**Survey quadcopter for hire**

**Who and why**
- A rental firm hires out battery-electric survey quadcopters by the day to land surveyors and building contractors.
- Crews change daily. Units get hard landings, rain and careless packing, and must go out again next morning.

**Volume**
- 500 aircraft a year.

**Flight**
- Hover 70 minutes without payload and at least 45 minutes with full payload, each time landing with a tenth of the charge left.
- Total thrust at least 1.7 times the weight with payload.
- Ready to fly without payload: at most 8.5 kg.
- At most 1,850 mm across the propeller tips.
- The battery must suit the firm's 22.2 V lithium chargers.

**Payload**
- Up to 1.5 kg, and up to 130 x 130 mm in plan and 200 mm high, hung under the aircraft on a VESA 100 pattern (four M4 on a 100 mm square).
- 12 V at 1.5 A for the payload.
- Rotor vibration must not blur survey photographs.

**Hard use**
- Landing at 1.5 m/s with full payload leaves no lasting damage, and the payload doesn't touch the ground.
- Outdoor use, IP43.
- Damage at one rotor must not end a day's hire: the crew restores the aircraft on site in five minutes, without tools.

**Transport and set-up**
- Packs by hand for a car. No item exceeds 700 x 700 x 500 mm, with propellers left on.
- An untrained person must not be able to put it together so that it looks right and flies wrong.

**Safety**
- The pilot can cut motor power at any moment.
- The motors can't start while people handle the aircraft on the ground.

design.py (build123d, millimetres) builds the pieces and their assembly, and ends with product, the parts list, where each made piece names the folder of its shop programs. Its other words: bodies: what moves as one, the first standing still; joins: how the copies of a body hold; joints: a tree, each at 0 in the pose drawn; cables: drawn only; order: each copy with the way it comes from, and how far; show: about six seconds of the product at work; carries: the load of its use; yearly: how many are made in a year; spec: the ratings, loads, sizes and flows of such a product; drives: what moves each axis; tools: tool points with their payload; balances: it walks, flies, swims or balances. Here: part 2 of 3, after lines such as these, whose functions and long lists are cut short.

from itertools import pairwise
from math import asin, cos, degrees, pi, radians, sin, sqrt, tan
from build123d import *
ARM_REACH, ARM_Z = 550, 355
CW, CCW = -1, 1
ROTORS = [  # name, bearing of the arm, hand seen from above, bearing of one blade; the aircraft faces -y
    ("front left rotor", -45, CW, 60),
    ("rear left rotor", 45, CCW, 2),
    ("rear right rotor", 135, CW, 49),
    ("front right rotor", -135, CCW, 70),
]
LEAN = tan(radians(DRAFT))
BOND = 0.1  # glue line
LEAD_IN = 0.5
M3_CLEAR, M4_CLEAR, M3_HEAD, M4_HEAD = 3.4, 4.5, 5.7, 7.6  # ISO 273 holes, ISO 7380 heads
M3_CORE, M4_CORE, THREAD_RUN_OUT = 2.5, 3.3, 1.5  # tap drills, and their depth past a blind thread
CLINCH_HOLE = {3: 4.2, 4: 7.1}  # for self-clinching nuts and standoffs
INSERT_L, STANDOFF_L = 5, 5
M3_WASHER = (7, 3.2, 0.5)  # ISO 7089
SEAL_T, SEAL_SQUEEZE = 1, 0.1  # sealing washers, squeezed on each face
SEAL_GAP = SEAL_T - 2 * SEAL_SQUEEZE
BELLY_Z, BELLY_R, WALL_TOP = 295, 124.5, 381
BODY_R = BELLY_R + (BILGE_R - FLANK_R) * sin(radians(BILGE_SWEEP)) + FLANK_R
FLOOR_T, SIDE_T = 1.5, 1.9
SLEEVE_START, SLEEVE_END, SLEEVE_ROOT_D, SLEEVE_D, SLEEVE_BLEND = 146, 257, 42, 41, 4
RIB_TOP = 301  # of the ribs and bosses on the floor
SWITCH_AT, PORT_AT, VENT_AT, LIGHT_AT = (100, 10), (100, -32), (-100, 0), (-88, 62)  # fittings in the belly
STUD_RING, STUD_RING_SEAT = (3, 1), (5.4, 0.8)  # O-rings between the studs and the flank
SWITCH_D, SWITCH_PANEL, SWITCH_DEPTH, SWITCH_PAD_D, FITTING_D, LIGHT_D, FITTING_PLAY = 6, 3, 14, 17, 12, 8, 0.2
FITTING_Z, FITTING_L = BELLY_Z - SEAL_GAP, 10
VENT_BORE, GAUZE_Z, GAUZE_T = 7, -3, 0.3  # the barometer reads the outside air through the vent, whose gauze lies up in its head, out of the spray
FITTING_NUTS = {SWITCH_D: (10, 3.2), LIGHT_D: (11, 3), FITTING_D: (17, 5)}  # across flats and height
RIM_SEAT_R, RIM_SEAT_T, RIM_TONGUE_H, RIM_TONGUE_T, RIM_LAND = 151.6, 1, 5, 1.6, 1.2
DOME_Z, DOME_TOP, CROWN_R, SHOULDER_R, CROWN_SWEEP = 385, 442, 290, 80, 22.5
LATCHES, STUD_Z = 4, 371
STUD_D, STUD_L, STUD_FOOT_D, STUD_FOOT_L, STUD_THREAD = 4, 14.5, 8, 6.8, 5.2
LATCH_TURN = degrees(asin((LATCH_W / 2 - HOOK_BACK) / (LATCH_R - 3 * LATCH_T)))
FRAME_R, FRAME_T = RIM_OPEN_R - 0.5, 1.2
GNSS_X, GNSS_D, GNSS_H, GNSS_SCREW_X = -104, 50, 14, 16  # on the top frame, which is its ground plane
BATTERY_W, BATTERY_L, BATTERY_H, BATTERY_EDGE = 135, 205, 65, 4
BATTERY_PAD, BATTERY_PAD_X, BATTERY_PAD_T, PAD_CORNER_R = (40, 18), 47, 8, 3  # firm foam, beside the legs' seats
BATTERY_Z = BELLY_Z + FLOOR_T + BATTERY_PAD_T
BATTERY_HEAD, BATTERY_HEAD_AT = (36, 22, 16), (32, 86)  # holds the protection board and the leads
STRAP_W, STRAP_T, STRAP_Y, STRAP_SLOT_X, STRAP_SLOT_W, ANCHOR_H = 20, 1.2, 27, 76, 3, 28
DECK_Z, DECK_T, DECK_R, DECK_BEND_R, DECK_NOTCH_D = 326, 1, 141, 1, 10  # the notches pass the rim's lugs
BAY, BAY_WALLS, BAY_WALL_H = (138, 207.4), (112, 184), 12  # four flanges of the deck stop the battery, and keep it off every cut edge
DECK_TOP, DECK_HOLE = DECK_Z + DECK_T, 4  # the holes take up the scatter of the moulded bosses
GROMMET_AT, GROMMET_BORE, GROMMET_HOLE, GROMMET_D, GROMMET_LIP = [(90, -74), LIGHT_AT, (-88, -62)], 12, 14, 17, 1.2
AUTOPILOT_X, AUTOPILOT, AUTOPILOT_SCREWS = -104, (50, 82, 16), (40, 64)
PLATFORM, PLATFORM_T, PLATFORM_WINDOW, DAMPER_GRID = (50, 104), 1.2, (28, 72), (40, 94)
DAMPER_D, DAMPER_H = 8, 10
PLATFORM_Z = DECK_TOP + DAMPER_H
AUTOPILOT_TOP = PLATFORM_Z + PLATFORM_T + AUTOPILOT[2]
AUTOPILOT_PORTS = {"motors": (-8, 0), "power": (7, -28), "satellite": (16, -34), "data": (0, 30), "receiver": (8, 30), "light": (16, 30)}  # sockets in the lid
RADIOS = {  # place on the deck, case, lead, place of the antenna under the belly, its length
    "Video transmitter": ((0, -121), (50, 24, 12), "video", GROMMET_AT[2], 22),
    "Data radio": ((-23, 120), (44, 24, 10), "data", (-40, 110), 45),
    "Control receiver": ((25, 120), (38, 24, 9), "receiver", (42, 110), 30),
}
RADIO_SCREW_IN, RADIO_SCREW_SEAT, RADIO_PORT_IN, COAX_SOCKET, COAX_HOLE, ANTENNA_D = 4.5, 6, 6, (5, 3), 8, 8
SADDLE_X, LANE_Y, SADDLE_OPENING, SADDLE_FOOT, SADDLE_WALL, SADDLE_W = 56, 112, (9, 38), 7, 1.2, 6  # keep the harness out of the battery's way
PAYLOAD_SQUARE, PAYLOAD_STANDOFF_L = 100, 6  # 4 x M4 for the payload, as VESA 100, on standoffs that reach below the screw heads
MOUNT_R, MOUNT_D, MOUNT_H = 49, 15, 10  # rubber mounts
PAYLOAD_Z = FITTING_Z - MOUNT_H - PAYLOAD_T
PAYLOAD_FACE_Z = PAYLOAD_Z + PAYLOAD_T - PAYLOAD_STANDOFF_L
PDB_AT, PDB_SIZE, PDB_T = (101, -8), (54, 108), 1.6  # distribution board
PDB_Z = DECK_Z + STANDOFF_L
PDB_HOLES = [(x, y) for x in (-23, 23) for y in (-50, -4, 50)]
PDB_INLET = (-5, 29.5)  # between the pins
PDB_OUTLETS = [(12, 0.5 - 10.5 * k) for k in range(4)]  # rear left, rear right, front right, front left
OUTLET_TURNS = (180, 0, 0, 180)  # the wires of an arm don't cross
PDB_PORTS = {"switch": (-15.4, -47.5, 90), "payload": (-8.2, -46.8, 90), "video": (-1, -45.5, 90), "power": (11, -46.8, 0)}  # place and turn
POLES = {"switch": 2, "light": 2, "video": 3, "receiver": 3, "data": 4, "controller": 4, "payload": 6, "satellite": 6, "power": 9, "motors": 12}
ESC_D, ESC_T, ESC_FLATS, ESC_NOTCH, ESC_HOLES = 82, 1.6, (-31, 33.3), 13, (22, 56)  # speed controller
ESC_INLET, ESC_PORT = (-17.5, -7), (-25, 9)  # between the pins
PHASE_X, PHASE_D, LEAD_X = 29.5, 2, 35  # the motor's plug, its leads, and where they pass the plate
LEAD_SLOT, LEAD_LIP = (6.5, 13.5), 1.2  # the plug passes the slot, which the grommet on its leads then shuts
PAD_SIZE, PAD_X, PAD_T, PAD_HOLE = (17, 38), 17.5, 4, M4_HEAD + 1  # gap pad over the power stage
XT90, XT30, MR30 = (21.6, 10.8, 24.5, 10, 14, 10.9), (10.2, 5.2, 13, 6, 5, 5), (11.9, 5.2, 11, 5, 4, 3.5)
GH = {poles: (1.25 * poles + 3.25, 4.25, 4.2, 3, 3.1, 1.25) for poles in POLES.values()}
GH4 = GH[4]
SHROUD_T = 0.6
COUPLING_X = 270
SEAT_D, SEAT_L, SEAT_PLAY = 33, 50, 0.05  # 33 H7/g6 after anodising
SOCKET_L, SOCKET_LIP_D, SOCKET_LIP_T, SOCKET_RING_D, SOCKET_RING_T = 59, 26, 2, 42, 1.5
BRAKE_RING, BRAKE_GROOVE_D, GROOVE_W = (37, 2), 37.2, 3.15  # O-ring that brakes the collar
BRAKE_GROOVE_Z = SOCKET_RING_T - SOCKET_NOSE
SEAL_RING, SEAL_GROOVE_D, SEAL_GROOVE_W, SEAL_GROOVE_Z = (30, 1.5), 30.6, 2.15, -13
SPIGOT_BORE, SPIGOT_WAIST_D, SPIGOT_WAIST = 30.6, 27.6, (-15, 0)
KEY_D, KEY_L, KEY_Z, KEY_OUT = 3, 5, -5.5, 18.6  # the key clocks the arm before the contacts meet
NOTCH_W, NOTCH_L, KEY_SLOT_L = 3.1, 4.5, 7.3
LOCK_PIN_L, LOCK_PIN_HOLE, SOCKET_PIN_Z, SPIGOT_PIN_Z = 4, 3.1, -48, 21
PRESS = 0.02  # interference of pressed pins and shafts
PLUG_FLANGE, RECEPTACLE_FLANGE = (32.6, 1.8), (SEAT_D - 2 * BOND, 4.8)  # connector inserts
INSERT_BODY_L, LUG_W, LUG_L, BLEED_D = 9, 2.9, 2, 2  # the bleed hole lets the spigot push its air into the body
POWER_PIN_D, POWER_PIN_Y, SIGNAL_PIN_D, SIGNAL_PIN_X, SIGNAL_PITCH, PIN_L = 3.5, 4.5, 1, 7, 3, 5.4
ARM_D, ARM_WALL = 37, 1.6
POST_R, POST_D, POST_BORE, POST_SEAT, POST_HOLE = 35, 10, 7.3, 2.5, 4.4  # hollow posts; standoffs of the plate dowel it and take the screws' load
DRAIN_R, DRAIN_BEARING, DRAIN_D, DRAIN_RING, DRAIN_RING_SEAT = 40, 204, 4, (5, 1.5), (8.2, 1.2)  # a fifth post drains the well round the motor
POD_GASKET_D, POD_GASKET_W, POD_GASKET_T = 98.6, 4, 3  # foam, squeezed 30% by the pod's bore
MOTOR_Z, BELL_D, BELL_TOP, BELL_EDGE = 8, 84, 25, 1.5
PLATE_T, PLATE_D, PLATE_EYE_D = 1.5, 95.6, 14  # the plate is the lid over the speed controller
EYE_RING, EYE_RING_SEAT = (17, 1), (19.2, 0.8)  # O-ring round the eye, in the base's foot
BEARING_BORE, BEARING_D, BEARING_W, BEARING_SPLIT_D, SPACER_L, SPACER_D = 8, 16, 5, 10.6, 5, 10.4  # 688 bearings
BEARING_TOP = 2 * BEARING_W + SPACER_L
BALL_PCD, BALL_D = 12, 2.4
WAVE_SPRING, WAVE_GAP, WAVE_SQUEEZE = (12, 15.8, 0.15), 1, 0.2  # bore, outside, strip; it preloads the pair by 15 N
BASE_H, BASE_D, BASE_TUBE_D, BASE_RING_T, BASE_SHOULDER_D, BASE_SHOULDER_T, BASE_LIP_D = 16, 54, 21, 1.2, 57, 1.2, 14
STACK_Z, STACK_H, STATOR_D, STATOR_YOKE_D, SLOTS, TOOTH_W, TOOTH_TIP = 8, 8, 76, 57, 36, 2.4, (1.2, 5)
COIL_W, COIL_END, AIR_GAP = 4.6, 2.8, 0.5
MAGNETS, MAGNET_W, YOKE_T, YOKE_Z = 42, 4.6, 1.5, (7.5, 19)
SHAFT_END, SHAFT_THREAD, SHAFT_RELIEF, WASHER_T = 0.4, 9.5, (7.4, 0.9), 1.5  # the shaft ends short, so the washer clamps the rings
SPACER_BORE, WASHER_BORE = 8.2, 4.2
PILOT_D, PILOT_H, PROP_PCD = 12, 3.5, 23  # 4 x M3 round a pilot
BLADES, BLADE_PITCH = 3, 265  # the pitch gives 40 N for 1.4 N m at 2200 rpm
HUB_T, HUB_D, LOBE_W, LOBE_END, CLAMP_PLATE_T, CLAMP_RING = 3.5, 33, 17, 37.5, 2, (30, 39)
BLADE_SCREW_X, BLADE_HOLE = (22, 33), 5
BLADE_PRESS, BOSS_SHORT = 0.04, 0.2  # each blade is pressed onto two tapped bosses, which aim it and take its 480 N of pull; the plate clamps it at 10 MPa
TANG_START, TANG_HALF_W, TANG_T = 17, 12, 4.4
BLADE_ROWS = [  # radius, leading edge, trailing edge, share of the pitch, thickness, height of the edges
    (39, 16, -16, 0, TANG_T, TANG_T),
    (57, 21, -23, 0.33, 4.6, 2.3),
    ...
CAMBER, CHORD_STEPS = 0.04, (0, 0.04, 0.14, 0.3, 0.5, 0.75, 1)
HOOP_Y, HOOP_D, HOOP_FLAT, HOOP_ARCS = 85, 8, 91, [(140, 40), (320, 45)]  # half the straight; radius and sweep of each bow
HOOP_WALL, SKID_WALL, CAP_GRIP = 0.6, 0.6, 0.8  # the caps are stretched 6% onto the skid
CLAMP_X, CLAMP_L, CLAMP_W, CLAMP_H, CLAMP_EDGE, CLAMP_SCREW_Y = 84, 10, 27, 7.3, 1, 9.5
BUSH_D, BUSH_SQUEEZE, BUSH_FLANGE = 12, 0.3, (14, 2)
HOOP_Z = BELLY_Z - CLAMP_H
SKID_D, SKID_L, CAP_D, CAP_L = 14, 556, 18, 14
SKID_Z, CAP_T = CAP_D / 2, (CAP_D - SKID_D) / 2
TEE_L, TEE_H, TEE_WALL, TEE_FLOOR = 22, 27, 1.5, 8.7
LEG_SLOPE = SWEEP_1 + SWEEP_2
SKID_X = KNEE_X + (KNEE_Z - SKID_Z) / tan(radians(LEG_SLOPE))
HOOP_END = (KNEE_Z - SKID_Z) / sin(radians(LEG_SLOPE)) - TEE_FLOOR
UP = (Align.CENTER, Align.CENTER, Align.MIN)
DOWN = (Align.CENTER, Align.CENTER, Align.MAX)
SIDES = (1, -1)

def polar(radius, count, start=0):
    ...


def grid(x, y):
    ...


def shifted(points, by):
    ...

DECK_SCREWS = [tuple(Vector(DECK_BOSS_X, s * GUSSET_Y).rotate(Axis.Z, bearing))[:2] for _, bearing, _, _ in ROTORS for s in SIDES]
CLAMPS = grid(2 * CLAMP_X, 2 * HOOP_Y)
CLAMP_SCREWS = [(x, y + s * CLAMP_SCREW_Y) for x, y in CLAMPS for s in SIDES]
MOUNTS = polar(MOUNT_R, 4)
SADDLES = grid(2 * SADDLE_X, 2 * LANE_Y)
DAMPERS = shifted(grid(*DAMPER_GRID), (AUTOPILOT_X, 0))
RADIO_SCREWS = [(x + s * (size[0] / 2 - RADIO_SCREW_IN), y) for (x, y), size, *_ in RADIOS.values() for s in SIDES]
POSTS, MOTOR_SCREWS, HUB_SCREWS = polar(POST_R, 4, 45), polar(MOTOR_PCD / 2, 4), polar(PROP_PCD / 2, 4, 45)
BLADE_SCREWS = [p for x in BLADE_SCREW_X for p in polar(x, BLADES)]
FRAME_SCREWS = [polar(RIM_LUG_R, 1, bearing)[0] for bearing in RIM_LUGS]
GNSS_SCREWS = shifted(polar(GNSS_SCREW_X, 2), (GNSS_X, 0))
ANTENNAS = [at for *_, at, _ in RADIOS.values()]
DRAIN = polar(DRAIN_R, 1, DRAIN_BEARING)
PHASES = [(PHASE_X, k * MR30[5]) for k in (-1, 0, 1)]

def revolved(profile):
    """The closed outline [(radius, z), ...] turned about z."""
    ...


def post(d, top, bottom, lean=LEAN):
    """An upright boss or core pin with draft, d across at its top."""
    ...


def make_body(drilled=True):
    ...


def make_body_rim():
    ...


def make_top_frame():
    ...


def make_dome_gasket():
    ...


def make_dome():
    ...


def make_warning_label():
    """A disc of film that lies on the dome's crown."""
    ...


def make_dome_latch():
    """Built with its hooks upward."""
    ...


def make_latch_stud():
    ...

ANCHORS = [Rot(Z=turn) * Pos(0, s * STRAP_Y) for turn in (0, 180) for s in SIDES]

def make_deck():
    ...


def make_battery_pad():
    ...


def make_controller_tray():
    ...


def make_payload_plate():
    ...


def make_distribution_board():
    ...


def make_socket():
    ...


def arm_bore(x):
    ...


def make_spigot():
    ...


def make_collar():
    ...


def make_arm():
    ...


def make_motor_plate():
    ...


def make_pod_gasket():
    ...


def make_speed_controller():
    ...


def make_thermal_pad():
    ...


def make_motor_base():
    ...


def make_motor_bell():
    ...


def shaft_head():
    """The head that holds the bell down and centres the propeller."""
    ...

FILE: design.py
def make_motor_shaft():
    r, relief_r, relief_z = BEARING_BORE / 2, SHAFT_RELIEF[0] / 2, BELL_TOP - SHAFT_RELIEF[1]
    with BuildPart() as shaft:
        add(revolved([(0, SHAFT_END), (r - 0.3, SHAFT_END), (r, SHAFT_END + 0.8), (r, relief_z), (relief_r, relief_z), (relief_r, BELL_TOP), *shaft_head(), (0, BELL_TOP + PILOT_H)]))
        Cylinder(2, SHAFT_END + SHAFT_THREAD, align=UP, mode=Mode.SUBTRACT)  # M4
        Cylinder(M4_CORE / 2, SHAFT_END + SHAFT_THREAD + THREAD_RUN_OUT, align=UP, mode=Mode.SUBTRACT)
    return shaft.part


def ring(outside, bore, height):
    with BuildPart() as part:
        Cylinder(outside / 2, height, align=UP)
        Hole(bore / 2)
    return part.part


def make_bearing_spacer():
    return ring(SPACER_D, SPACER_BORE, SPACER_L)


def make_shaft_washer():
    return ring(SPACER_D, WASHER_BORE, WASHER_T)


# ================================================================ propeller
def star(centre_d):
    """A disc with a lobe for each blade."""
    with BuildSketch() as outline:
        Circle(centre_d / 2)
        with PolarLocations(LOBE_END / 2, BLADES):
            RectangleRounded(LOBE_END, LOBE_W, 5)
        fillet([v for v in outline.vertices() if abs(Vector(v).length - centre_d / 2) < 0.01], 4)
    return outline.sketch


def make_propeller_hub():
    with BuildPart() as hub:
        extrude(star(HUB_D), HUB_T, dir=(0, 0, 1))
        Hole(PILOT_D / 2)
        with Locations(*HUB_SCREWS):
            Hole(M3_CLEAR / 2)
        with Locations(*BLADE_SCREWS):
            Cylinder((BLADE_HOLE + BLADE_PRESS) / 2, HUB_T + TANG_T - BOSS_SHORT, align=UP)
        chamfer(hub.edges().group_by(Axis.Z)[-1], 0.3)
        with Locations(*BLADE_SCREWS):
            Hole(1.5)  # M3
    return hub.part


def make_clamp_plate():
    with BuildPart() as plate:
        extrude(star(CLAMP_RING[1]), CLAMP_PLATE_T, dir=(0, 0, 1))
        Hole(CLAMP_RING[0] / 2)
        with Locations(*BLADE_SCREWS):
            Hole(M3_CLEAR / 2)
    return plate.part


def blade_point(row, hand, along, side=0):
    """A point of a blade's section, 0 to 1 along the chord, on the back (1), the face (-1) or the mean line."""
    x, lead, trail, share, thickness, edge = row
    y = lead + (trail - lead) * along
    mean = share * (y * BLADE_PITCH / (2 * pi * x) + 4 * CAMBER * (lead - trail) * along * (1 - along))
    swell = 2.6 * sqrt(along) * (1 - along) if side else 0
    return Vector(x, hand * y, mean + side * (edge + (thickness - edge) * swell) / 2)


def blade(hand, hole):
    root_x, root_half = BLADE_ROWS[0][:2]
    with BuildPart() as part:
        sections = []
        for row in BLADE_ROWS:
            with BuildLine() as section:
                back, face = (Spline(*[blade_point(row, hand, along, side) for along in CHORD_STEPS]) for side in SIDES)
                Line(back @ 0, face @ 0)
                Line(back @ 1, face @ 1)
            sections.append(Face(section.wire()))
        loft(sections)
        with BuildSketch():
            Polygon((TANG_START, -TANG_HALF_W), (root_x, -root_half), (root_x, root_half), (TANG_START, TANG_HALF_W), align=None)
            with Locations(*[(x, 0) for x in BLADE_SCREW_X]):
                Circle(hole / 2, mode=Mode.SUBTRACT)
        extrude(amount=TANG_T / 2, both=True)
    return part.part


def make_anticlockwise_blade(hole=BLADE_HOLE):
    return blade(CCW, hole)


def make_clockwise_blade(hole=BLADE_HOLE):
    with BuildPart() as part:
        add(mirror(blade(CCW, hole), Plane.XZ, mode=Mode.PRIVATE))
    return part.part


# ================================================================ landing gear
def make_leg_hoop():
    with BuildPart() as hoop:
        with BuildLine(Plane.XZ):
            Line((-HOOP_FLAT, 0), (HOOP_FLAT, 0))
            for s in SIDES:
                at, way = Vector(s * HOOP_FLAT, 0), Vector(s, 0)
                for radius, angle in HOOP_ARCS:
                    bow = JernArc(at, way, radius, -s * angle)
                    at, way = bow @ 1, bow % 1
                Line(at, at + way * HOOP_END)
        with BuildSketch(Plane.YZ):
            Circle(HOOP_D / 2)
            Circle(HOOP_D / 2 - HOOP_WALL, mode=Mode.SUBTRACT)
        sweep()
    return hoop.part


def clamp_section():
    """The lower half of a tube clamp; the tube's axis lies at the origin."""
    with BuildSketch() as section:
        Rectangle(CLAMP_W, CLAMP_H, align=(Align.CENTER, Align.MIN))
        fillet(section.vertices().group_by(Axis.Y)[-1], CLAMP_EDGE)
        Circle(BUSH_D / 2 - BUSH_SQUEEZE, mode=Mode.SUBTRACT)
    return section.sketch


def make_leg_clamp():
    with BuildPart() as clamp:
        extrude(Plane.YZ * clamp_section(), CLAMP_L / 2, both=True)
        with Locations((0, CLAMP_SCREW_Y), (0, -CLAMP_SCREW_Y)):
            Hole(M3_CLEAR / 2)
    return clamp.part


def make_skid():
    return ring(SKID_D, SKID_D - 2 * SKID_WALL, SKID_L)


def make_skid_tee():
    with BuildPart() as tee:
        Cylinder(SKID_D / 2 + BOND + TEE_WALL, TEE_L, rotation=(90, 0, 0))
        Cylinder(HOOP_D / 2 + BOND + TEE_WALL, TEE_H, align=UP)
        fillet(tee.edges().filter_by(GeomType.BSPLINE), TEE_WALL)
        for s in SIDES:
            add(post(SKID_D + BOND, 0, -TEE_L / 2), rotation=(90 * s, 0, 0), mode=Mode.SUBTRACT)
        with Locations((0, 0, TEE_H)):
            add(post(HOOP_D + BOND + 2 * LEAN * (TEE_H - TEE_FLOOR), 0, TEE_FLOOR - TEE_H, -LEAN), mode=Mode.SUBTRACT)
            Cone(HOOP_D / 2, HOOP_D / 2 + 1.2 * LEAD_IN, 1.2 * LEAD_IN, align=DOWN, mode=Mode.SUBTRACT)
    return tee.part


def make_skid_cap():
    with BuildPart() as cap:
        with Locations((0, 0, CAP_T)):
            Cylinder(CAP_D / 2, CAP_L, align=DOWN)
        fillet(cap.edges().sort_by(Axis.Z)[-1], 1.5 * CAP_T)
        Cylinder((SKID_D - CAP_GRIP) / 2, CAP_L, align=DOWN, mode=Mode.SUBTRACT)
    return cap.part


# ================================================================ bought parts
def hex_socket(af, top, depth):
    with BuildPart() as key:
        with BuildSketch(Plane.XY.offset(top)):
            RegularPolygon(af / 2, 6, major_radius=False)
        extrude(amount=-depth)
    return key.part


def make_button_screw(d, length):
    """ISO 7380."""
    head_r, head_h, af = {3: (M3_HEAD / 2, 1.65, 2), 4: (M4_HEAD / 2, 2.2, 2.5)}[d]
    with BuildPart() as screw:
        with BuildSketch(Plane.XZ):
            with BuildLine():
                shank = Polyline((0.5 * head_r + 0.1, head_h), (0, head_h), (0, -length), (0.38 * d, -length), (d / 2, 0.12 * d - length), (d / 2, 0), (head_r, 0), (head_r, 0.15 * head_h))
                RadiusArc(shank @ 1, shank @ 0, -head_r)
            make_face()
        revolve(axis=Axis.Z)
        add(hex_socket(af, head_h, 0.6 * head_h), mode=Mode.SUBTRACT)
    return screw.part


def make_cap_screw(length):
    """ISO 4762 M3."""
    with BuildPart() as screw:
        add(revolved([(0, -length), (1.15, -length), (1.5, 0.36 - length), (1.5, 0), (2.75, 0), (2.75, 2.7), (2.5, 3), (0, 3)]))
        add(hex_socket(2.5, 3, 1.6), mode=Mode.SUBTRACT)
    return screw.part


def make_insert(d):
    with BuildPart() as insert:
        Cylinder((d + 1) / 2, INSERT_L, align=DOWN)
        Hole(d / 2)
    return insert.part


def make_clinch_nut():
    with BuildPart() as nut:
        Cylinder(3.15, 1.5, align=UP)
        Cylinder(CLINCH_HOLE[3] / 2, 0.9, align=DOWN)
        Hole(1.5)  # M3
    return nut.part


def make_o_ring(bore, cord):
    with BuildPart() as o_ring:
        Torus((bore + cord) / 2, cord / 2)
    return o_ring.part


def make_pin(length):
    with BuildPart() as pin:
        Cylinder(KEY_D / 2, length, align=UP)
        chamfer(pin.edges().filter_by(GeomType.CIRCLE), 0.3)
    return pin.part


def make_bearing_ring(outer):
    with BuildPart() as bearing_ring:
        add(ring(BEARING_D, BEARING_SPLIT_D, BEARING_W) if outer else ring(BEARING_SPLIT_D, BEARING_BORE, BEARING_W))
        with Locations((0, 0, BEARING_W / 2)):
            Torus(BALL_PCD / 2, BALL_D / 2, mode=Mode.ADD if outer else Mode.SUBTRACT)
    return bearing_ring.part


def make_wave_spring():
    """Three waves, standing on z = 0."""
    bore, outside, strip = WAVE_SPRING
    rise = WAVE_GAP + WAVE_SQUEEZE - strip
    with BuildPart() as wave:
        for k in range(9):
            with BuildSketch(Plane.XZ.rotated((0, 0, 15 * k))):
                with Locations((bore / 2, rise * (1 - cos(k * pi / 4)) / 2)):
                    Rectangle((outside - bore) / 2, strip, align=Align.MIN)
        loft(ruled=True)
    with BuildPart() as spring:
        with PolarLocations(0, 3):
            add(wave.part)
    return spring.part


def make_stator_core():
    with BuildPart() as core:
        with BuildSketch(Plane.XY.offset(STACK_Z)):
            Circle(STATOR_YOKE_D / 2)
            with PolarLocations(STATOR_D / 2, SLOTS):
                Rectangle((STATOR_D - BASE_D) / 2, TOOTH_W, align=(Align.MAX, Align.CENTER))
                Rectangle(*TOOTH_TIP, align=(Align.MAX, Align.CENTER))
            Circle(STATOR_D / 2, mode=Mode.INTERSECT)
            Circle(BASE_D / 2, mode=Mode.SUBTRACT)
            with Locations((BASE_D / 2, 0)):
                Rectangle(2 * BASE_RING_T, LUG_W)  # the key clocks the leads and takes the torque
        extrude(amount=STACK_H)
    return core.part


def make_stator_winding():
    inner, outer, foot = STATOR_YOKE_D / 2 + 0.2, STATOR_D / 2 - TOOTH_TIP[0] - 0.2, STACK_Z - COIL_END
    with BuildPart() as coil:
        with BuildSketch(Plane.YZ.offset(inner)):
            with Locations((0, STACK_Z + STACK_H / 2)):
                SlotOverall(STACK_H + 2 * COIL_END, COIL_W, rotation=90)
                Rectangle(TOOTH_W, STACK_H, mode=Mode.SUBTRACT)
        extrude(amount=outer - inner)
    with BuildPart() as winding:
        with PolarLocations(0, SLOTS):
            add(coil.part)
        with BuildSketch(Plane.XY.offset(foot - 0.2)):  # the wires from coil to coil
            Circle(inner + 6)
            Circle(inner + 2.5, mode=Mode.SUBTRACT)
        extrude(amount=1)
    return winding.part


def make_magnet_ring():
    yoke_r, magnet_r = BELL_D / 2 - YOKE_T, STATOR_D / 2 + AIR_GAP
    with BuildPart() as rotor:
        with BuildSketch(Plane.XY.offset(YOKE_Z[0])):
            Circle(BELL_D / 2)
            Circle(yoke_r, mode=Mode.SUBTRACT)
        extrude(amount=YOKE_Z[1] - YOKE_Z[0])
        with Locations((0, 0, STACK_Z)), PolarLocations(magnet_r, MAGNETS):
            Box(yoke_r - magnet_r + 0.2, MAGNET_W, STACK_H, align=(Align.MIN, Align.CENTER, Align.MIN))
    return rotor.part


POWER_PINS = [(0, s * POWER_PIN_Y) for s in SIDES]
SIGNAL_PINS = [(SIGNAL_PIN_X, k * SIGNAL_PITCH) for k in (-1, 0, 1)]


def connector_insert(flange, body_d, way):
    """A flange on z = 0 with a keyed body behind it, toward way; the bond runs all round past the notch and shuts it."""
    ahead, behind = (DOWN, UP)[::way]
    with BuildPart() as insert:
        Cylinder(flange[0] / 2, flange[1], align=ahead)
        Cylinder(body_d / 2, NOTCH_L + 2, align=behind)
        Cylinder(SOCKET_LIP_D / 2 - 2, INSERT_BODY_L, align=behind)
        Box(body_d / 2 + 1, LUG_W, LUG_L, align=(Align.MIN, *behind[1:]))
    return insert.part


def make_arm_plug():
    with BuildPart() as plug:
        add(connector_insert(PLUG_FLANGE, SPIGOT_BORE - 2 * BOND, 1))
        for points, d in ((POWER_PINS, POWER_PIN_D), (SIGNAL_PINS, SIGNAL_PIN_D)):
            with Locations(*points):
                Cylinder(d / 2, PLUG_FLANGE[1] + PIN_L, align=DOWN)
    return plug.part


def make_arm_receptacle():
    with BuildPart() as receptacle:
        add(connector_insert(RECEPTACLE_FLANGE, SOCKET_LIP_D - 4 * BOND, -1))
        for points, d in ((POWER_PINS, POWER_PIN_D), (SIGNAL_PINS, SIGNAL_PIN_D)):
            with Locations(*[(x, y, RECEPTACLE_FLANGE[1]) for x, y in points]):
                Hole(d / 2, PIN_L + 0.5)
        with Locations((-SIGNAL_PIN_X, 0)):
            Hole(BLEED_D / 2)
    return receptacle.part


def keyed(kind, inset=0):
    """The outline of a plug, one end pointed so that it goes in one way."""
    with BuildSketch() as outline:
        Rectangle(kind[0] - 2 * inset, kind[1] - 2 * inset)
        chamfer(outline.vertices().group_by(Axis.X)[-1], kind[1] / 4 - 0.6 * inset)
    return outline.sketch


def make_shroud(kind):
    """The hollow half of a connector, its mouth on z = 0."""
    with BuildPart() as shroud:
        extrude(keyed(kind), -kind[2])
        extrude(keyed(kind, SHROUD_T), -kind[3], mode=Mode.SUBTRACT)
    return shroud.part


def make_tongue(kind):
    """The half that enters a shroud, its grip above z = 0."""
    with BuildPart() as tongue:
        extrude(keyed(kind), kind[4])
        extrude(keyed(kind, SHROUD_T - PRESS / 2), -kind[3])
    return tongue.part


def case(size, ports):
    """A module's case with signal sockets in its lid."""
    with BuildPart() as box:
        Box(*size, align=UP)
        fillet(box.edges().filter_by(Axis.Z), 4)
        chamfer(box.edges().group_by(Axis.Z)[-1], 0.8)
        for lead, (x, y) in ports.items():
            extrude(Pos(x, y, size[2]) * Rot(Z=90) * keyed(GH[POLES[lead]], SHROUD_T), -GH4[3], mode=Mode.SUBTRACT)
    return box.part


def make_flight_controller():
    with BuildPart() as controller:
        add(case(AUTOPILOT, AUTOPILOT_PORTS))
        with Locations(*grid(*AUTOPILOT_SCREWS)):
            Cylinder(1.5, INSERT_L + 1, align=UP, mode=Mode.SUBTRACT)  # M3
    return controller.part


def radio_port(name):
    """The socket lies toward the end that its cable comes from."""
    return (-1 if RADIOS[name][0][1] > 0 else 1) * RADIO_PORT_IN, 0


def coax_socket(name):
    """The antenna's socket points down through the deck, or, in the front, out of the case's end."""
    (_, y), size, *_ = RADIOS[name]
    return Rot(X=180) if y > 0 else Pos(-size[0] / 2, 0, size[2] - COAX_SOCKET[0]) * Rot(Y=-90)


def make_radio(name):
    _, size, lead, *_ = RADIOS[name]
    with BuildPart() as radio:
        add(case(size, {lead: radio_port(name)}))
        with Locations((0, 0, size[2])), PolarLocations(size[0] / 2 - RADIO_SCREW_IN, 2):
            CounterBoreHole(M3_CLEAR / 2, M3_HEAD / 2 + 0.3, size[2] - RADIO_SCREW_SEAT)
        with Locations(coax_socket(name)):
            Cylinder(COAX_SOCKET[0] / 2, COAX_SOCKET[1], align=UP)
    return radio.part


def make_antenna(name):
    with BuildPart() as antenna:
        add(make_fitting(LIGHT_D, 4))
        Cylinder(ANTENNA_D / 2, RADIOS[name][-1], align=DOWN)
        fillet(antenna.edges().sort_by(Axis.Z)[0], 0.4 * ANTENNA_D)
    return antenna.part


def make_satellite_receiver():
    with BuildPart() as puck:
        Cylinder(GNSS_D / 2, GNSS_H, align=UP)
        fillet(puck.edges().sort_by(Axis.Z)[-1], 4)
        with PolarLocations(GNSS_SCREW_X, 2):
            Cylinder(1.5, INSERT_L + 1, align=UP, mode=Mode.SUBTRACT)
    return puck.part


def make_battery():
    with BuildPart() as pack:
        Box(BATTERY_W, BATTERY_L, BATTERY_H, align=UP)
        fillet(pack.edges().filter_by(Axis.Y), BATTERY_EDGE)
        with BuildSketch(Plane.XY.offset(BATTERY_H)):
            with Locations(BATTERY_HEAD_AT):
                RectangleRounded(*BATTERY_HEAD[:2], 3)
        extrude(amount=BATTERY_HEAD[2])
    return pack.part


def make_battery_strap():
    """Over the battery from anchor to anchor, z from the deck's top."""
    top, end = BATTERY_Z + BATTERY_H - DECK_TOP, 4 * STRAP_T
    with BuildPart() as strap:
        with BuildSketch(Plane.XZ):
            with Locations((0, end)):
                Rectangle(BATTERY_W + 2 * STRAP_T, top + STRAP_T - end, align=(Align.CENTER, Align.MIN))
                fillet(vertices().group_by(Axis.Y)[-1], BATTERY_EDGE + STRAP_T)
            RectangleRounded(BATTERY_W, 2 * top, BATTERY_EDGE, mode=Mode.SUBTRACT)
        extrude(amount=STRAP_W / 2, both=True)
    return strap.part


def make_strap_anchor():
    """An eye sewn round a flange of the deck, and a tab on which the strap closes; z from the deck's top."""
    with BuildPart() as anchor:
        with BuildSketch(Plane.XZ):
            with Locations((BAY[0] / 2 - STRAP_T, STRAP_T)):
                RectangleRounded(STRAP_SLOT_X - BAY[0] / 2 + 2 * STRAP_T, BAY_WALL_H + 2 * STRAP_T, STRAP_T, align=(Align.MIN, Align.MAX))
            with Locations((BATTERY_W / 2 + STRAP_T, 0)):
                Rectangle(STRAP_T, ANCHOR_H, align=Align.MIN)
            with Locations((BAY[0] / 2, 0)):
                Rectangle(STRAP_SLOT_X - BAY[0] / 2, BAY_WALL_H, align=(Align.MIN, Align.MAX), mode=Mode.SUBTRACT)
        extrude(amount=STRAP_W / 2, both=True)
    return anchor.part


def make_leg_bush():
    bore, r, flange, half, end = HOOP_D / 2, BUSH_D / 2, BUSH_FLANGE[0] / 2, CLAMP_L / 2, CLAMP_L / 2 + BUSH_FLANGE[1]
    with BuildPart() as bush:
        add(revolved([(bore, -end), (flange, -end), (flange, -half), (r, -half), (r, half), (flange, half), (flange, end), (bore, end)]))
    return bush.part


def make_lead_grommet():
    """Moulded on the motor's leads; z from the plate's top."""
    with BuildPart() as grommet:
        for z, height, lip in ((0, LEAD_LIP, LEAD_LIP), (-PLATE_T, PLATE_T, 0), (-PLATE_T - LEAD_LIP, LEAD_LIP, LEAD_LIP)):
            with BuildSketch(Plane.XY.offset(z)):
                RectangleRounded(LEAD_SLOT[0] + 2 * lip, LEAD_SLOT[1] + 2 * lip, 1.5 + lip)
            extrude(amount=height)
        with Locations(*[(0, y) for _, y in PHASES]):
            Hole(PHASE_D / 2)
    return grommet.part


def make_damper():
    """Silicone bobbin, M3 inside at both ends."""
    r = DAMPER_D / 2
    with BuildPart() as damper:
        add(revolved([(0, 0), (r, 0), (r, 2), (r - 0.8, DAMPER_H / 2), (r, DAMPER_H - 2), (r, DAMPER_H), (0, DAMPER_H)]))
        Cylinder(1.5, 4.5, align=UP, mode=Mode.SUBTRACT)
        with Locations((0, 0, DAMPER_H)):
            Hole(1.5, 4.5)
    return damper.part


def make_payload_mount():
    """Rubber bobbin, an M4 stud on top and M4 inside below."""
    r = MOUNT_D / 2
    with BuildPart() as mount:
        add(revolved([(0, 0), (r, 0), (r, 2), (r - 1.2, MOUNT_H / 2), (r, MOUNT_H - 2), (r, MOUNT_H), (2, MOUNT_H), (2, MOUNT_H + 6), (0, MOUNT_H + 6)]))
        Cylinder(2, 5.5, align=UP, mode=Mode.SUBTRACT)
    return mount.part


def make_grommet():
    bore, hole, lip = GROMMET_BORE / 2, GROMMET_HOLE / 2, GROMMET_D / 2
    with BuildPart() as grommet:
        add(revolved([(bore, -GROMMET_LIP), (lip, -GROMMET_LIP), (lip, 0), (hole, 0), (hole, DECK_T), (lip, DECK_T), (lip, DECK_T + GROMMET_LIP), (bore, DECK_T + GROMMET_LIP)]))
    return grommet.part


def make_wire_saddle():
    """A loop on a foot with M3 inside; the wires are pushed in through the slit on top."""
    width, height = SADDLE_OPENING
    with BuildPart() as saddle:
        with BuildSketch(Plane.YZ):
            Rectangle(width + 2 * SADDLE_WALL, SADDLE_FOOT + height + SADDLE_WALL, align=(Align.CENTER, Align.MIN))
            fillet(vertices().group_by(Axis.Y)[-1], SADDLE_WALL + 1)
            with Locations((0, SADDLE_FOOT)):
                RectangleRounded(width, height, 1, align=(Align.CENTER, Align.MIN), mode=Mode.SUBTRACT)
                Rectangle(SADDLE_WALL / 2, 2 * height, align=(Align.CENTER, Align.MIN), mode=Mode.SUBTRACT)
        extrude(amount=SADDLE_W / 2, both=True)
        Cylinder(1.5, INSERT_L + 1, align=UP, mode=Mode.SUBTRACT)
    return saddle.part


def make_arming_switch():
    with BuildPart() as switch:
        add(revolved([(0, -SWITCH_PANEL), (SWITCH_D / 2, -SWITCH_PANEL), (SWITCH_D / 2, 5), (1.35, 5), (1.65, 13.5), (0.8, 14.7), (0, 14.7)]))
        with Locations((0, 0, -SWITCH_PANEL)):
            Box(13, 11, 10, align=DOWN)
            Box(10, 0.8, SWITCH_DEPTH, align=DOWN)
    return switch.part


def make_sealing_washer(d):
    return ring(d + 4, d, SEAL_T)


def make_fitting(d, head, hollow=0):
    """A panel fitting: its head below z = 0, its thread above."""
    with BuildPart() as fitting:
        Cylinder(d / 2, FITTING_L, align=UP)
        Cylinder(d / 2 + 2, head, align=DOWN)
        fillet(fitting.edges().sort_by(Axis.Z)[0], 1.5)
        if hollow:
            with Locations((0, 0, -head)):
                Cylinder(hollow / 2, head + 3, align=UP, mode=Mode.SUBTRACT)
    return fitting.part


def make_vent():
    with BuildPart() as vent:
        add(make_fitting(FITTING_D, 5))
        Hole(VENT_BORE / 2)
        with Locations((0, 0, GAUZE_Z)):
            Cylinder(VENT_BORE / 2, GAUZE_T, align=UP)
    return vent.part


def make_fitting_nut(d):
    with BuildPart() as nut:
        with BuildSketch():
            RegularPolygon(FITTING_NUTS[d][0] / 2, 6, major_radius=False)
            Circle(d / 2, mode=Mode.SUBTRACT)
        extrude(amount=FITTING_NUTS[d][1])
    return nut.part


# ================================================================ places
FLIP = Rot(180, 0, 0)
HANDS = [hand for _, _, hand, _ in ROTORS]
SLEEVES = [Rot(Z=bearing) * Pos(Z=ARM_Z) for _, bearing, _, _ in ROTORS]
COUPLINGS = [sleeve * Pos(COUPLING_X) * Rot(Y=90) * Rot(Z=180 if hand == CW else 0) for sleeve, hand in zip(SLEEVES, HANDS)]
PODS = [sleeve * Pos(ARM_REACH) for sleeve in SLEEVES]
MOTORS = [at * Pos(Z=MOTOR_Z) for at in PODS]
ESCS = [at * Pos(Z=-STANDOFF_L) * FLIP for at in MOTORS]
BELLS = [at * Rot(Z=blade_bearing - bearing) for at, (_, bearing, _, blade_bearing) in zip(MOTORS, ROTORS)]
BLADE_PLACES = {way: [at * Rot(Z=360 * k / BLADES) * Pos(Z=BELL_TOP + HUB_T + TANG_T / 2) for at, hand in zip(BELLS, HANDS) if hand == way for k in range(BLADES)] for way in (CW, CCW)}
STUD_WAYS = [Rot(Z=360 * k / LATCHES) * Pos(Z=STUD_Z) for k in range(LATCHES)]
STUD_SEAT = sqrt((BODY_R - SIDE_T + (STUD_Z - ARM_Z) * LEAN) ** 2 - (STUD_FOOT_D / 2) ** 2)
STUD_SCREW_SEAT = BODY_R - (STUD_Z - ARM_Z) * LEAN + 0.02
TEES = [Pos(s * SKID_X, t * HOOP_Y, SKID_Z) * Rot(Y=s * (LEG_SLOPE - 90)) for s in SIDES for t in SIDES]
PDB = Pos(*PDB_AT, PDB_Z + PDB_T)
BATTERY_MATE = PDB * Pos(PDB_INLET[0], PDB_INLET[1] + XT90[2], XT90[1] / 2) * Rot(X=-90)
OUTLET_MATES = [PDB * Pos(*at, XT30[4]) * Rot(Z=turn) * FLIP for at, turn in zip(PDB_OUTLETS, OUTLET_TURNS)]
SIDEWAYS = Rot(Y=-90) * Rot(Z=90)
ESC_MATES = [at * Pos(ESC_INLET[0] - XT30[2], ESC_INLET[1], ESC_T + XT30[1] / 2) * SIDEWAYS for at in ESCS]
ESC_PORT_MATES = [at * Pos(ESC_PORT[0] - GH4[2], ESC_PORT[1], ESC_T + GH4[1] / 2) * SIDEWAYS for at in ESCS]
MOTOR_MATES = [at * Pos(PHASE_X, 0, ESC_T + MR30[4]) * Rot(Z=90) * FLIP for at in ESCS]
PDB_MATES = {name: PDB * Pos(x, y, GH4[2]) * Rot(Z=turn) for name, (x, y, turn) in PDB_PORTS.items()}
AUTOPILOT_MATES = {name: Pos(AUTOPILOT_X + x, y, AUTOPILOT_TOP) * Rot(Z=90) for name, (x, y) in AUTOPILOT_PORTS.items()}

RADIO_MATES = {name: Pos(*at, DECK_TOP + size[2]) * Pos(*radio_port(name)) * Rot(Z=90) for name, (at, size, *_) in RADIOS.items()}
SIGNAL_MATES = [  # lead, place, what the plug goes into
    *(("controller", mate, f"Side signal socket-{k + 1}") for k, mate in enumerate(ESC_PORT_MATES)),
    *((lead, mate, f"Signal socket {POLES[lead]}P-1") for lead, mate in PDB_MATES.items()),
    *((lead, mate, "Flight controller-1") for lead, mate in AUTOPILOT_MATES.items()),
    *((RADIOS[name][2], mate, name + "-1") for name, mate in RADIO_MATES.items()),
]
SOCKET_PIN_X, SPIGOT_PIN_X = COUPLING_X + SOCKET_PIN_Z, COUPLING_X + SPIGOT_PIN_Z
LOCK_PINS = [sleeve * Pos(x, 0, -r) for sleeve in SLEEVES for x, r in (
    (SOCKET_PIN_X, (SLEEVE_D + (SLEEVE_ROOT_D - SLEEVE_D) * (SLEEVE_END - SOCKET_PIN_X) / (SLEEVE_END - SLEEVE_START)) / 2), (SPIGOT_PIN_X, arm_bore(SPIGOT_PIN_X - ARM_REACH) / 2 + ARM_WALL))]
FRAME_TOP, PROP_TOP = WALL_TOP + FRAME_T, BELL_TOP + HUB_T + TANG_T + CLAMP_PLATE_T


def on(frames, points, z, turn=Location()):
    """A place at each point of each frame."""
    return [frame * Pos(x, y, z) * turn for frame in frames for x, y in points]


HERE, MIDDLE = [Location()], [(0, 0)]

if __name__ == "__main__":
    m3x5, m3x6, m3x8, m3x10, m4x6, m4x8, m4x10 = (make_button_screw(*size) for size in ((3, 5), (3, 6), (3, 8), (3, 10), (4, 6), (4, 8), (4, 10)))
    arm, stud, washer = make_arm(), make_latch_stud(), ring(*M3_WASHER)

    def copies(piece, places):
        return [place * piece for place in places]

    def plugs(poles):
        return copies(make_tongue(GH[poles]), [mate for lead, mate, _ in SIGNAL_MATES if POLES[lead] == poles])

    assembly = Compound(children=[
        Location() * make_body(),  # Body-1
        Pos(Z=WALL_TOP) * make_body_rim(),  # Body rim-1
        Pos(Z=WALL_TOP + RIM_SEAT_T) * make_dome_gasket(),  # Dome gasket-1
        Location() * make_dome(),  # Dome-1
        Location() * make_warning_label(),  # Warning label-1
        Rot(Z=-LATCH_TURN) * Pos(Z=DOME_Z) * FLIP * make_dome_latch(),  # Dome latch-1
        *copies(stud, [way * Pos(STUD_SEAT) * Rot(Y=-90) for way in STUD_WAYS]),  # Latch stud
        *copies(make_o_ring(*STUD_RING), [way * Pos(STUD_SEAT - STUD_RING_SEAT[1] / 2) * Rot(Y=-90) for way in STUD_WAYS]),  # Stud seal
        *copies(m3x6, [way * Pos(STUD_SCREW_SEAT) * Rot(Y=90) for way in STUD_WAYS]),  # Stud screw, thread lock
        Pos(Z=WALL_TOP) * make_top_frame(),  # Top frame-1
        *copies(m3x6, on(HERE, FRAME_SCREWS, FRAME_TOP)),  # Frame screw, thread lock
        Pos(GNSS_X, 0, FRAME_TOP) * make_satellite_receiver(),  # Satellite receiver-1
        *copies(make_insert(3), on(HERE, DECK_SCREWS, DECK_Z) + on(HERE, CLAMP_SCREWS, HOOP_Z, FLIP) + on(HERE, FRAME_SCREWS, WALL_TOP)),  # Insert
        *copies(m3x6, on(HERE, GNSS_SCREWS, WALL_TOP, FLIP)),  # Antenna screw, nylon patch
        *copies(make_clinch_nut(), on(HERE, RADIO_SCREWS, DECK_Z, FLIP)),  # Clinch nut
        *copies(make_battery_pad(), on(HERE, grid(2 * BATTERY_PAD_X, 2 * HOOP_Y), BELLY_Z + FLOOR_T)),  # Battery pad
        Pos(Z=BATTERY_Z) * make_battery(),  # Battery-1
        *copies(make_battery_strap(), on(HERE, polar(STRAP_Y, 2, 90), DECK_TOP)),  # Battery strap
        *copies(make_strap_anchor(), on(ANCHORS, MIDDLE, DECK_TOP)),  # Strap anchor
        Pos(Z=DECK_Z) * make_deck(),  # Deck-1
        *copies(m3x6, on(HERE, DECK_SCREWS, DECK_TOP)),  # Deck screw, thread lock
        *copies(make_grommet(), on(HERE, GROMMET_AT, DECK_Z)),  # Grommet
        *copies(ring(CLINCH_HOLE[3], 3, STANDOFF_L), on(HERE, shifted(PDB_HOLES, PDB_AT), DECK_Z) + on(MOTORS, grid(*ESC_HOLES), 0, FLIP)),  # Standoff
        Pos(*PDB_AT, PDB_Z) * make_distribution_board(),  # Distribution board-1
        *copies(m3x6, on([PDB], PDB_HOLES, 0) + on(ESCS, grid(*ESC_HOLES), ESC_T)),  # Board screw, thread lock
        BATTERY_MATE * make_shroud(XT90),  # Battery socket-1
        BATTERY_MATE * make_tongue(XT90),  # Battery plug-1
        *copies(make_tongue(XT30), OUTLET_MATES),  # Outlet socket
        *copies(make_shroud(XT30), OUTLET_MATES),  # Outlet plug
        PDB_MATES["switch"] * make_shroud(GH[2]),  # Signal socket 2P-1
        PDB_MATES["video"] * make_shroud(GH[3]),  # Signal socket 3P-1
        PDB_MATES["payload"] * make_shroud(GH[6]),  # Signal socket 6P-1
        PDB_MATES["power"] * make_shroud(GH[9]),  # Signal socket 9P-1
        *plugs(2),  # Signal plug 2P
        *plugs(3),  # Signal plug 3P
        *plugs(4),  # Signal plug 4P
        *plugs(6),  # Signal plug 6P
        *plugs(9),  # Signal plug 9P
        *plugs(12),  # Signal plug 12P
        *copies(make_damper(), on(HERE, DAMPERS, DECK_TOP)),  # Damper
        *copies(m3x5, on(HERE, DAMPERS, DECK_Z, FLIP) + on(HERE, DAMPERS, PLATFORM_Z + PLATFORM_T)),  # Damper screw, thread lock
        Pos(AUTOPILOT_X, 0, PLATFORM_Z) * make_controller_tray(),  # Controller tray-1
        Pos(AUTOPILOT_X, 0, PLATFORM_Z + PLATFORM_T) * make_flight_controller(),  # Flight controller-1
        Pos(*RADIOS["Video transmitter"][0], DECK_TOP) * make_radio("Video transmitter"),  # Video transmitter-1
        Pos(*RADIOS["Data radio"][0], DECK_TOP) * make_radio("Data radio"),  # Data radio-1
        Pos(*RADIOS["Control receiver"][0], DECK_TOP) * make_radio("Control receiver"),  # Control receiver-1
        *copies(m3x6, on([Pos(AUTOPILOT_X)], grid(*AUTOPILOT_SCREWS), PLATFORM_Z, FLIP) + on(HERE, SADDLES, DECK_Z, FLIP)),  # Module screw, thread lock
        *copies(m3x10, on(HERE, RADIO_SCREWS, DECK_TOP + RADIO_SCREW_SEAT)),  # Radio screw, thread lock
        *copies(make_wire_saddle(), on(HERE, SADDLES, DECK_TOP)),  # Wire saddle
        Pos(*SWITCH_AT, BELLY_Z + SEAL_GAP) * FLIP * make_arming_switch(),  # Arming switch-1
        Pos(*SWITCH_AT, BELLY_Z) * FLIP * make_fitting_nut(SWITCH_D),  # Switch nut-1
        Pos(*PORT_AT, FITTING_Z) * make_fitting(FITTING_D, 6, 9),  # Payload socket-1
        Pos(*VENT_AT, FITTING_Z) * make_vent(),  # Vent-1
        Pos(*LIGHT_AT, FITTING_Z) * make_fitting(LIGHT_D, 4),  # Status light-1
        Pos(*SWITCH_AT, BELLY_Z + SWITCH_PANEL - SEAL_SQUEEZE) * make_sealing_washer(SWITCH_D),  # Switch seal-1
        Pos(*LIGHT_AT, FITTING_Z - SEAL_SQUEEZE) * make_sealing_washer(LIGHT_D),  # Light seal-1
        *copies(make_sealing_washer(FITTING_D), on(HERE, [PORT_AT, VENT_AT], FITTING_Z - SEAL_SQUEEZE)),  # Fitting seal
        *copies(make_fitting_nut(FITTING_D), on(HERE, [PORT_AT, VENT_AT], BELLY_Z + FLOOR_T)),  # Fitting nut
        Pos(*LIGHT_AT, BELLY_Z + FLOOR_T) * make_fitting_nut(LIGHT_D),  # Light nut-1
        Pos(*ANTENNAS[0], FITTING_Z) * make_antenna("Video transmitter"),  # Video antenna-1
        Pos(*ANTENNAS[1], FITTING_Z) * make_antenna("Data radio"),  # Data antenna-1
        Pos(*ANTENNAS[2], FITTING_Z) * make_antenna("Control receiver"),  # Control antenna-1
        *copies(make_sealing_washer(LIGHT_D), on(HERE, ANTENNAS, FITTING_Z - SEAL_SQUEEZE)),  # Antenna seal
        *copies(make_fitting_nut(LIGHT_D), on(HERE, ANTENNAS, BELLY_Z + FLOOR_T)),  # Antenna nut
        *copies(make_insert(4), on(HERE, MOUNTS, RIB_TOP)),  # Payload insert
        *copies(ring(MOUNT_D, 4, SEAL_T), on(HERE, MOUNTS, FITTING_Z - SEAL_SQUEEZE)),  # Mount seal
        *copies(make_payload_mount(), on(HERE, MOUNTS, FITTING_Z - MOUNT_H)),  # Payload mount, thread lock
        Pos(Z=PAYLOAD_Z) * make_payload_plate(),  # Payload plate-1
        *copies(ring(CLINCH_HOLE[4], 4, PAYLOAD_STANDOFF_L), on(HERE, grid(PAYLOAD_SQUARE, PAYLOAD_SQUARE), PAYLOAD_FACE_Z)),  # Payload standoff
        *copies(m4x6, on(HERE, MOUNTS, PAYLOAD_Z, FLIP)),  # Payload screw, thread lock
        *copies(make_leg_hoop(), on(HERE, polar(HOOP_Y, 2, 90), HOOP_Z)),  # Leg hoop
        *copies(make_leg_bush(), on(HERE, CLAMPS, HOOP_Z, Rot(Y=90))),  # Leg bush
        *copies(make_leg_clamp(), on(HERE, CLAMPS, HOOP_Z, FLIP)),  # Leg clamp
        *copies(make_cap_screw(12), on(HERE, CLAMP_SCREWS, HOOP_Z - CLAMP_H, FLIP)),  # Clamp screw, thread lock
        *copies(make_skid_tee(), TEES),  # Skid tee
        *copies(make_skid(), [Pos(s * SKID_X, SKID_L / 2, SKID_Z) * Rot(X=90) for s in SIDES]),  # Skid
        *copies(make_skid_cap(), [Pos(s * SKID_X, t * SKID_L / 2, SKID_Z) * Rot(X=-90 * t) for s in SIDES for t in SIDES]),  # Skid cap
        *copies(make_socket(), COUPLINGS),  # Socket
        *copies(make_arm_receptacle(), on(COUPLINGS, MIDDLE, SOCKET_LIP_T - SOCKET_L)),  # Arm receptacle
        *copies(make_o_ring(*BRAKE_RING), on(COUPLINGS, MIDDLE, BRAKE_GROOVE_Z + GROOVE_W / 2)),  # Collar brake ring
        *copies(make_spigot(), COUPLINGS),  # Spigot
        *copies(make_pin(KEY_L), on(COUPLINGS, [(KEY_OUT - KEY_L, 0)], KEY_Z, Rot(Y=90))),  # Key pin
        *copies(make_pin(LOCK_PIN_L), LOCK_PINS),  # Lock pin
        *copies(make_o_ring(*SEAL_RING), on(COUPLINGS, MIDDLE, SEAL_GROOVE_Z + SEAL_GROOVE_W / 2)),  # Spigot seal
        *copies(make_arm_plug(), on(COUPLINGS, MIDDLE, -SEAT_L)),  # Arm plug
        *copies(make_collar(), COUPLINGS),  # Collar
        *copies(arm, [PODS[0], PODS[3]]),  # Front arm
        *copies(arm, PODS[1:3]),  # Rear arm
        *copies(make_motor_plate(), on(MOTORS, MIDDLE, -PLATE_T)),  # Motor plate
        *copies(make_pod_gasket(), on(MOTORS, MIDDLE, -PLATE_T - POD_GASKET_T)),  # Pod gasket
        *copies(make_o_ring(*DRAIN_RING), on(MOTORS, DRAIN, -PLATE_T - DRAIN_RING_SEAT[1] / 2)),  # Drain seal
        *copies(ring(CLINCH_HOLE[3], 3, PLATE_T + POST_SEAT), on(MOTORS, POSTS, 0, FLIP)),  # Pod standoff
        *copies(washer, on(MOTORS, POSTS, -PLATE_T - POST_SEAT, FLIP)),  # Pod washer
        *copies(m3x5, on(MOTORS, POSTS, -PLATE_T - POST_SEAT - M3_WASHER[2], FLIP)),  # Pod screw, thread lock
        *copies(make_thermal_pad(), on(MOTORS, MIDDLE, -PLATE_T - PAD_T)),  # Thermal pad
        *copies(make_speed_controller(), ESCS),  # Speed controller
        *copies(make_shroud(XT30), ESC_MATES),  # Controller socket
        *copies(make_tongue(XT30), ESC_MATES),  # Controller plug
        *copies(make_shroud(GH4), ESC_PORT_MATES),  # Side signal socket
        *copies(make_tongue(MR30), MOTOR_MATES),  # Motor socket
        *copies(make_shroud(MR30), MOTOR_MATES),  # Motor plug
        *copies(make_lead_grommet(), on(MOTORS, [(LEAD_X, 0)], 0)),  # Lead grommet
        *copies(make_motor_base(), MOTORS),  # Motor base
        *copies(make_o_ring(*EYE_RING), on(MOTORS, MIDDLE, EYE_RING_SEAT[1] / 2)),  # Base seal
        *copies(m4x8, on(MOTORS, MOTOR_SCREWS, -PLATE_T, FLIP)),  # Motor screw, thread lock
        *copies(make_stator_core(), MOTORS),  # Motor stator
        *copies(make_stator_winding(), MOTORS),  # Motor winding
        *copies(make_bearing_ring(outer=True), [at * Pos(Z=z) for at in MOTORS for z in (0, BEARING_TOP - BEARING_W)]),  # Bearing outer ring
        *copies(make_bearing_ring(outer=False), [at * Pos(Z=z) for at in MOTORS for z in (0, BEARING_TOP - BEARING_W)]),  # Bearing inner ring
        *copies(make_bearing_spacer(), on(BELLS, MIDDLE, BEARING_W)),  # Bearing spacer
        *copies(make_wave_spring(), on(MOTORS, MIDDLE, BEARING_W + SPACER_L - WAVE_GAP)),  # Wave spring
        *copies(make_motor_bell(), BELLS),  # Motor bell
        *copies(make_magnet_ring(), BELLS),  # Motor rotor
        *copies(make_motor_shaft(), BELLS),  # Motor shaft
        *copies(make_shaft_washer(), on(BELLS, MIDDLE, -WASHER_T)),  # Shaft washer
        *copies(m4x10, on(BELLS, MIDDLE, -WASHER_T, FLIP)),  # Shaft screw, thread lock
        *copies(make_propeller_hub(), on(BELLS, MIDDLE, BELL_TOP)),  # Propeller hub
        *copies(make_clockwise_blade(), BLADE_PLACES[CW]),  # Clockwise blade
        *copies(make_anticlockwise_blade(), BLADE_PLACES[CCW]),  # Anticlockwise blade
        *copies(make_clamp_plate(), on(BELLS, MIDDLE, BELL_TOP + HUB_T + TANG_T)),  # Clamp plate
        *copies(washer, on(BELLS, BLADE_SCREWS[BLADES:], PROP_TOP)),  # Balance washer
        *copies(m3x8, [at for bell in BELLS for at in on([bell], BLADE_SCREWS[:BLADES], PROP_TOP) + on([bell], BLADE_SCREWS[BLADES:], PROP_TOP + M3_WASHER[2])]),  # Blade screw, thread lock
        *copies(m3x10, on(BELLS, HUB_SCREWS, BELL_TOP + HUB_T)),  # Hub screw, thread lock
    ])


# ================================================================ wiring
# Battery rail, 22.2 V, 23 A in hover and 86 A for seconds: battery with its 100 A fuse and protection, XT90-S plug, 8 AWG, shunts on the distribution board.
# Motor rail, 22.2 V, 21 A at most to each arm: transistors and a 30 A fuse on the distribution board, XT30, 14 AWG, arm connector, XT30, speed controller.
#   Each speed controller reads a shunt of its own and holds that limit. Plus has the same place beside the key in all four couplings.
# Each motor: three phase leads, 16 AWG in thin PTFE, and an MR30 plug to its speed controller, which takes its command from the flight controller through the arm connector.
# Stop: the pilot's stop switch opens the transistors through the control receiver and the flight controller; the motors lose their supply while the avionics stay live.
#   The arming switch keeps them open on the ground. In flight the flight controller bridges it, so that a bad contact can't cut the motors.
# 5 V rail, 2 A: converter on the distribution board, to the flight controller, with volts, amps, trigger, hold and stop in the same cable.
#   The flight controller feeds and reads the satellite receiver, the data radio and the control receiver, and drives the status light.
# 12 V rail, 2 A: converter on the distribution board, to the video transmitter and the payload socket, with video and trigger in the same cables.
#   A pole of a signal plug bears 1 A, so the payload's lead has two cores each for plus and minus, joined at the payload socket.
# Each radio: a coaxial lead to its antenna under the belly, where nothing stands between it and the ground.
MAIN_D, POWER_D, SIGNAL_D, SIGNAL_CORES, TRUNK_D, COAX_D = 6.2, 3.2, 2.4, 4, 3.2, 1.8
PAYLOAD_LEAD_D = 2.9  # six cores of 26 AWG in PTFE
SLACK_START, SLACK_R, SLACK_L, SLACK_TURNS = 274, 12.5, 136, {CCW: 2, CW: 2.5}  # 50 mm or more to spare in each arm
POLE_COLOURS = {1: "red rubber", -1: "black rubber"}


def spot(place, x=0, y=0, z=0):
    return (place * Pos(x, y, z)).position


def cable(d, finish, *corners):
    """Straight runs between the corners, joined by bends of over three diameters' radius."""
    points = [Vector(p) for p in corners]
    ways = [(b - a).normalized() for a, b in pairwise(points)]
    through = [(points[0], ways[0])]
    for corner, (before, after) in zip(points[1:], pairwise(ways)):
        lead = 3.2 * d * tan(radians(before.get_angle(after) / 2))
        through += [(corner - before * lead, before), (corner + after * lead, after)]
    through.append((points[-1], ways[-1]))
    return {"d": d, "finish": finish, "through": [["airframe", [round(v, 2) for v in p], [round(v, 3) for v in way]] for p, way in through]}


def rise(mate, z, x=0, grip=GH4[4]):
    """From the back of an upright plug to the height z."""
    start = spot(mate, x, 0, grip)
    return [start, Vector(start.X, start.Y, z)]


def signal(*corners):
    return cable(SIGNAL_D, "grey rubber", *corners) | {"cores": SIGNAL_CORES}


def into_sleeve(arm, last, y, z):
    """From a run along x or y at the corner last into the sleeve of that arm, to the contact at y, z."""
    across = (SLEEVES[arm].inverse() * Pos(*last)).position
    mouth = across.X + abs(across.Y - y)
    end = COUPLING_X - SOCKET_L + SOCKET_LIP_T - INSERT_BODY_L
    return [spot(SLEEVES[arm], mouth, y, across.Z), spot(SLEEVES[arm], end - 32, y, across.Z), spot(SLEEVES[arm], end - 10, y, z), spot(SLEEVES[arm], end, y, z)]


def arm_cables(arm):
    """Two power wires and the signal cable, coiled in the arm so that the motor lifts out to its plugs, and the motor's three leads."""
    sleeve, start, hand = SLEEVES[arm], COUPLING_X - SEAT_L + INSERT_BODY_L, HANDS[arm]
    runs = [(POWER_D, POLE_COLOURS[s], s * hand * POWER_PIN_Y, 0, spot(ESC_MATES[arm], -s * XT30[5] / 2, 0, XT30[4])) for s in SIDES]
    runs.append((SIGNAL_D, "grey rubber", 0, -hand * SIGNAL_PIN_X, spot(ESC_PORT_MATES[arm], z=GH4[4])))
    cables, quarters = [], round(4 * SLACK_TURNS[hand])
    for d, finish, y, z, end in runs:
        plug = (sleeve.inverse() * Pos(end)).position
        out = Vector(0, y, z).normalized() * SLACK_R
        coil = [spot(sleeve, *(out.rotate(Axis.X, 90 * k) + (SLACK_START + k * SLACK_L / quarters, 0, 0))) for k in range(quarters + 1)]
        cables.append(cable(d, finish, spot(sleeve, start, y, z), spot(sleeve, start + 10, y, z), *coil, spot(sleeve, ARM_REACH - 60, plug.Y, plug.Z), end))
    cables[-1]["cores"] = SIGNAL_CORES
    back, radius = -STANDOFF_L - ESC_T - MR30[4] - MR30[2], 3.25 * PHASE_D
    loop = [(LEAD_X, STACK_Z - COIL_END), (LEAD_X, -7), (PHASE_X + 2 * radius, -17), (PHASE_X + 2 * radius, back - radius), (PHASE_X, back - radius), (PHASE_X, back)]
    return cables + [cable(PHASE_D, "black rubber", *(spot(MOTORS[arm], x, y, z) for x, z in loop)) for _, y in PHASES]


def feeders(pole):
    """One pole's wires from the battery, and from the four outlets to the sleeves: the far ones pass behind and before the battery."""
    lead = spot(BATTERY_MATE, pole * XT90[5] / 2, 0, XT90[4])
    lead_y, lead_z = BATTERY_HEAD_AT[1] - 4 * pole, BATTERY_Z + BATTERY_H + 6
    cables = [cable(MAIN_D, POLE_COLOURS[pole], lead, (lead.X, lead_y, lead.Z), (lead.X - 10, lead_y, lead_z), (BATTERY_HEAD_AT[0] + BATTERY_HEAD[0] / 2, lead_y, lead_z))]
    for mate, (arm, z, way, far) in zip(OUTLET_MATES, ((1, 362, 1, False), (2, 366, 1, True), (3, 366, -1, True), (0, 362, -1, False))):
        path, side = rise(mate, z, pole * XT30[5] / 2, -XT30[2]), pole * HANDS[arm]
        x, outer = path[0].X, -way * side
        turn_off, lane = way * (86 + outer), way * (LANE_Y + 2 * outer)
        path += [Vector(x, turn_off, z), Vector(x - abs(lane - turn_off), lane, z)] if far else []
        last = (-80, lane, z) if far else (x, way * 80, z)
        cables.append(cable(POWER_D, POLE_COLOURS[pole], *path, *into_sleeve(arm, last, side * POWER_PIN_Y, 0)))
    return cables
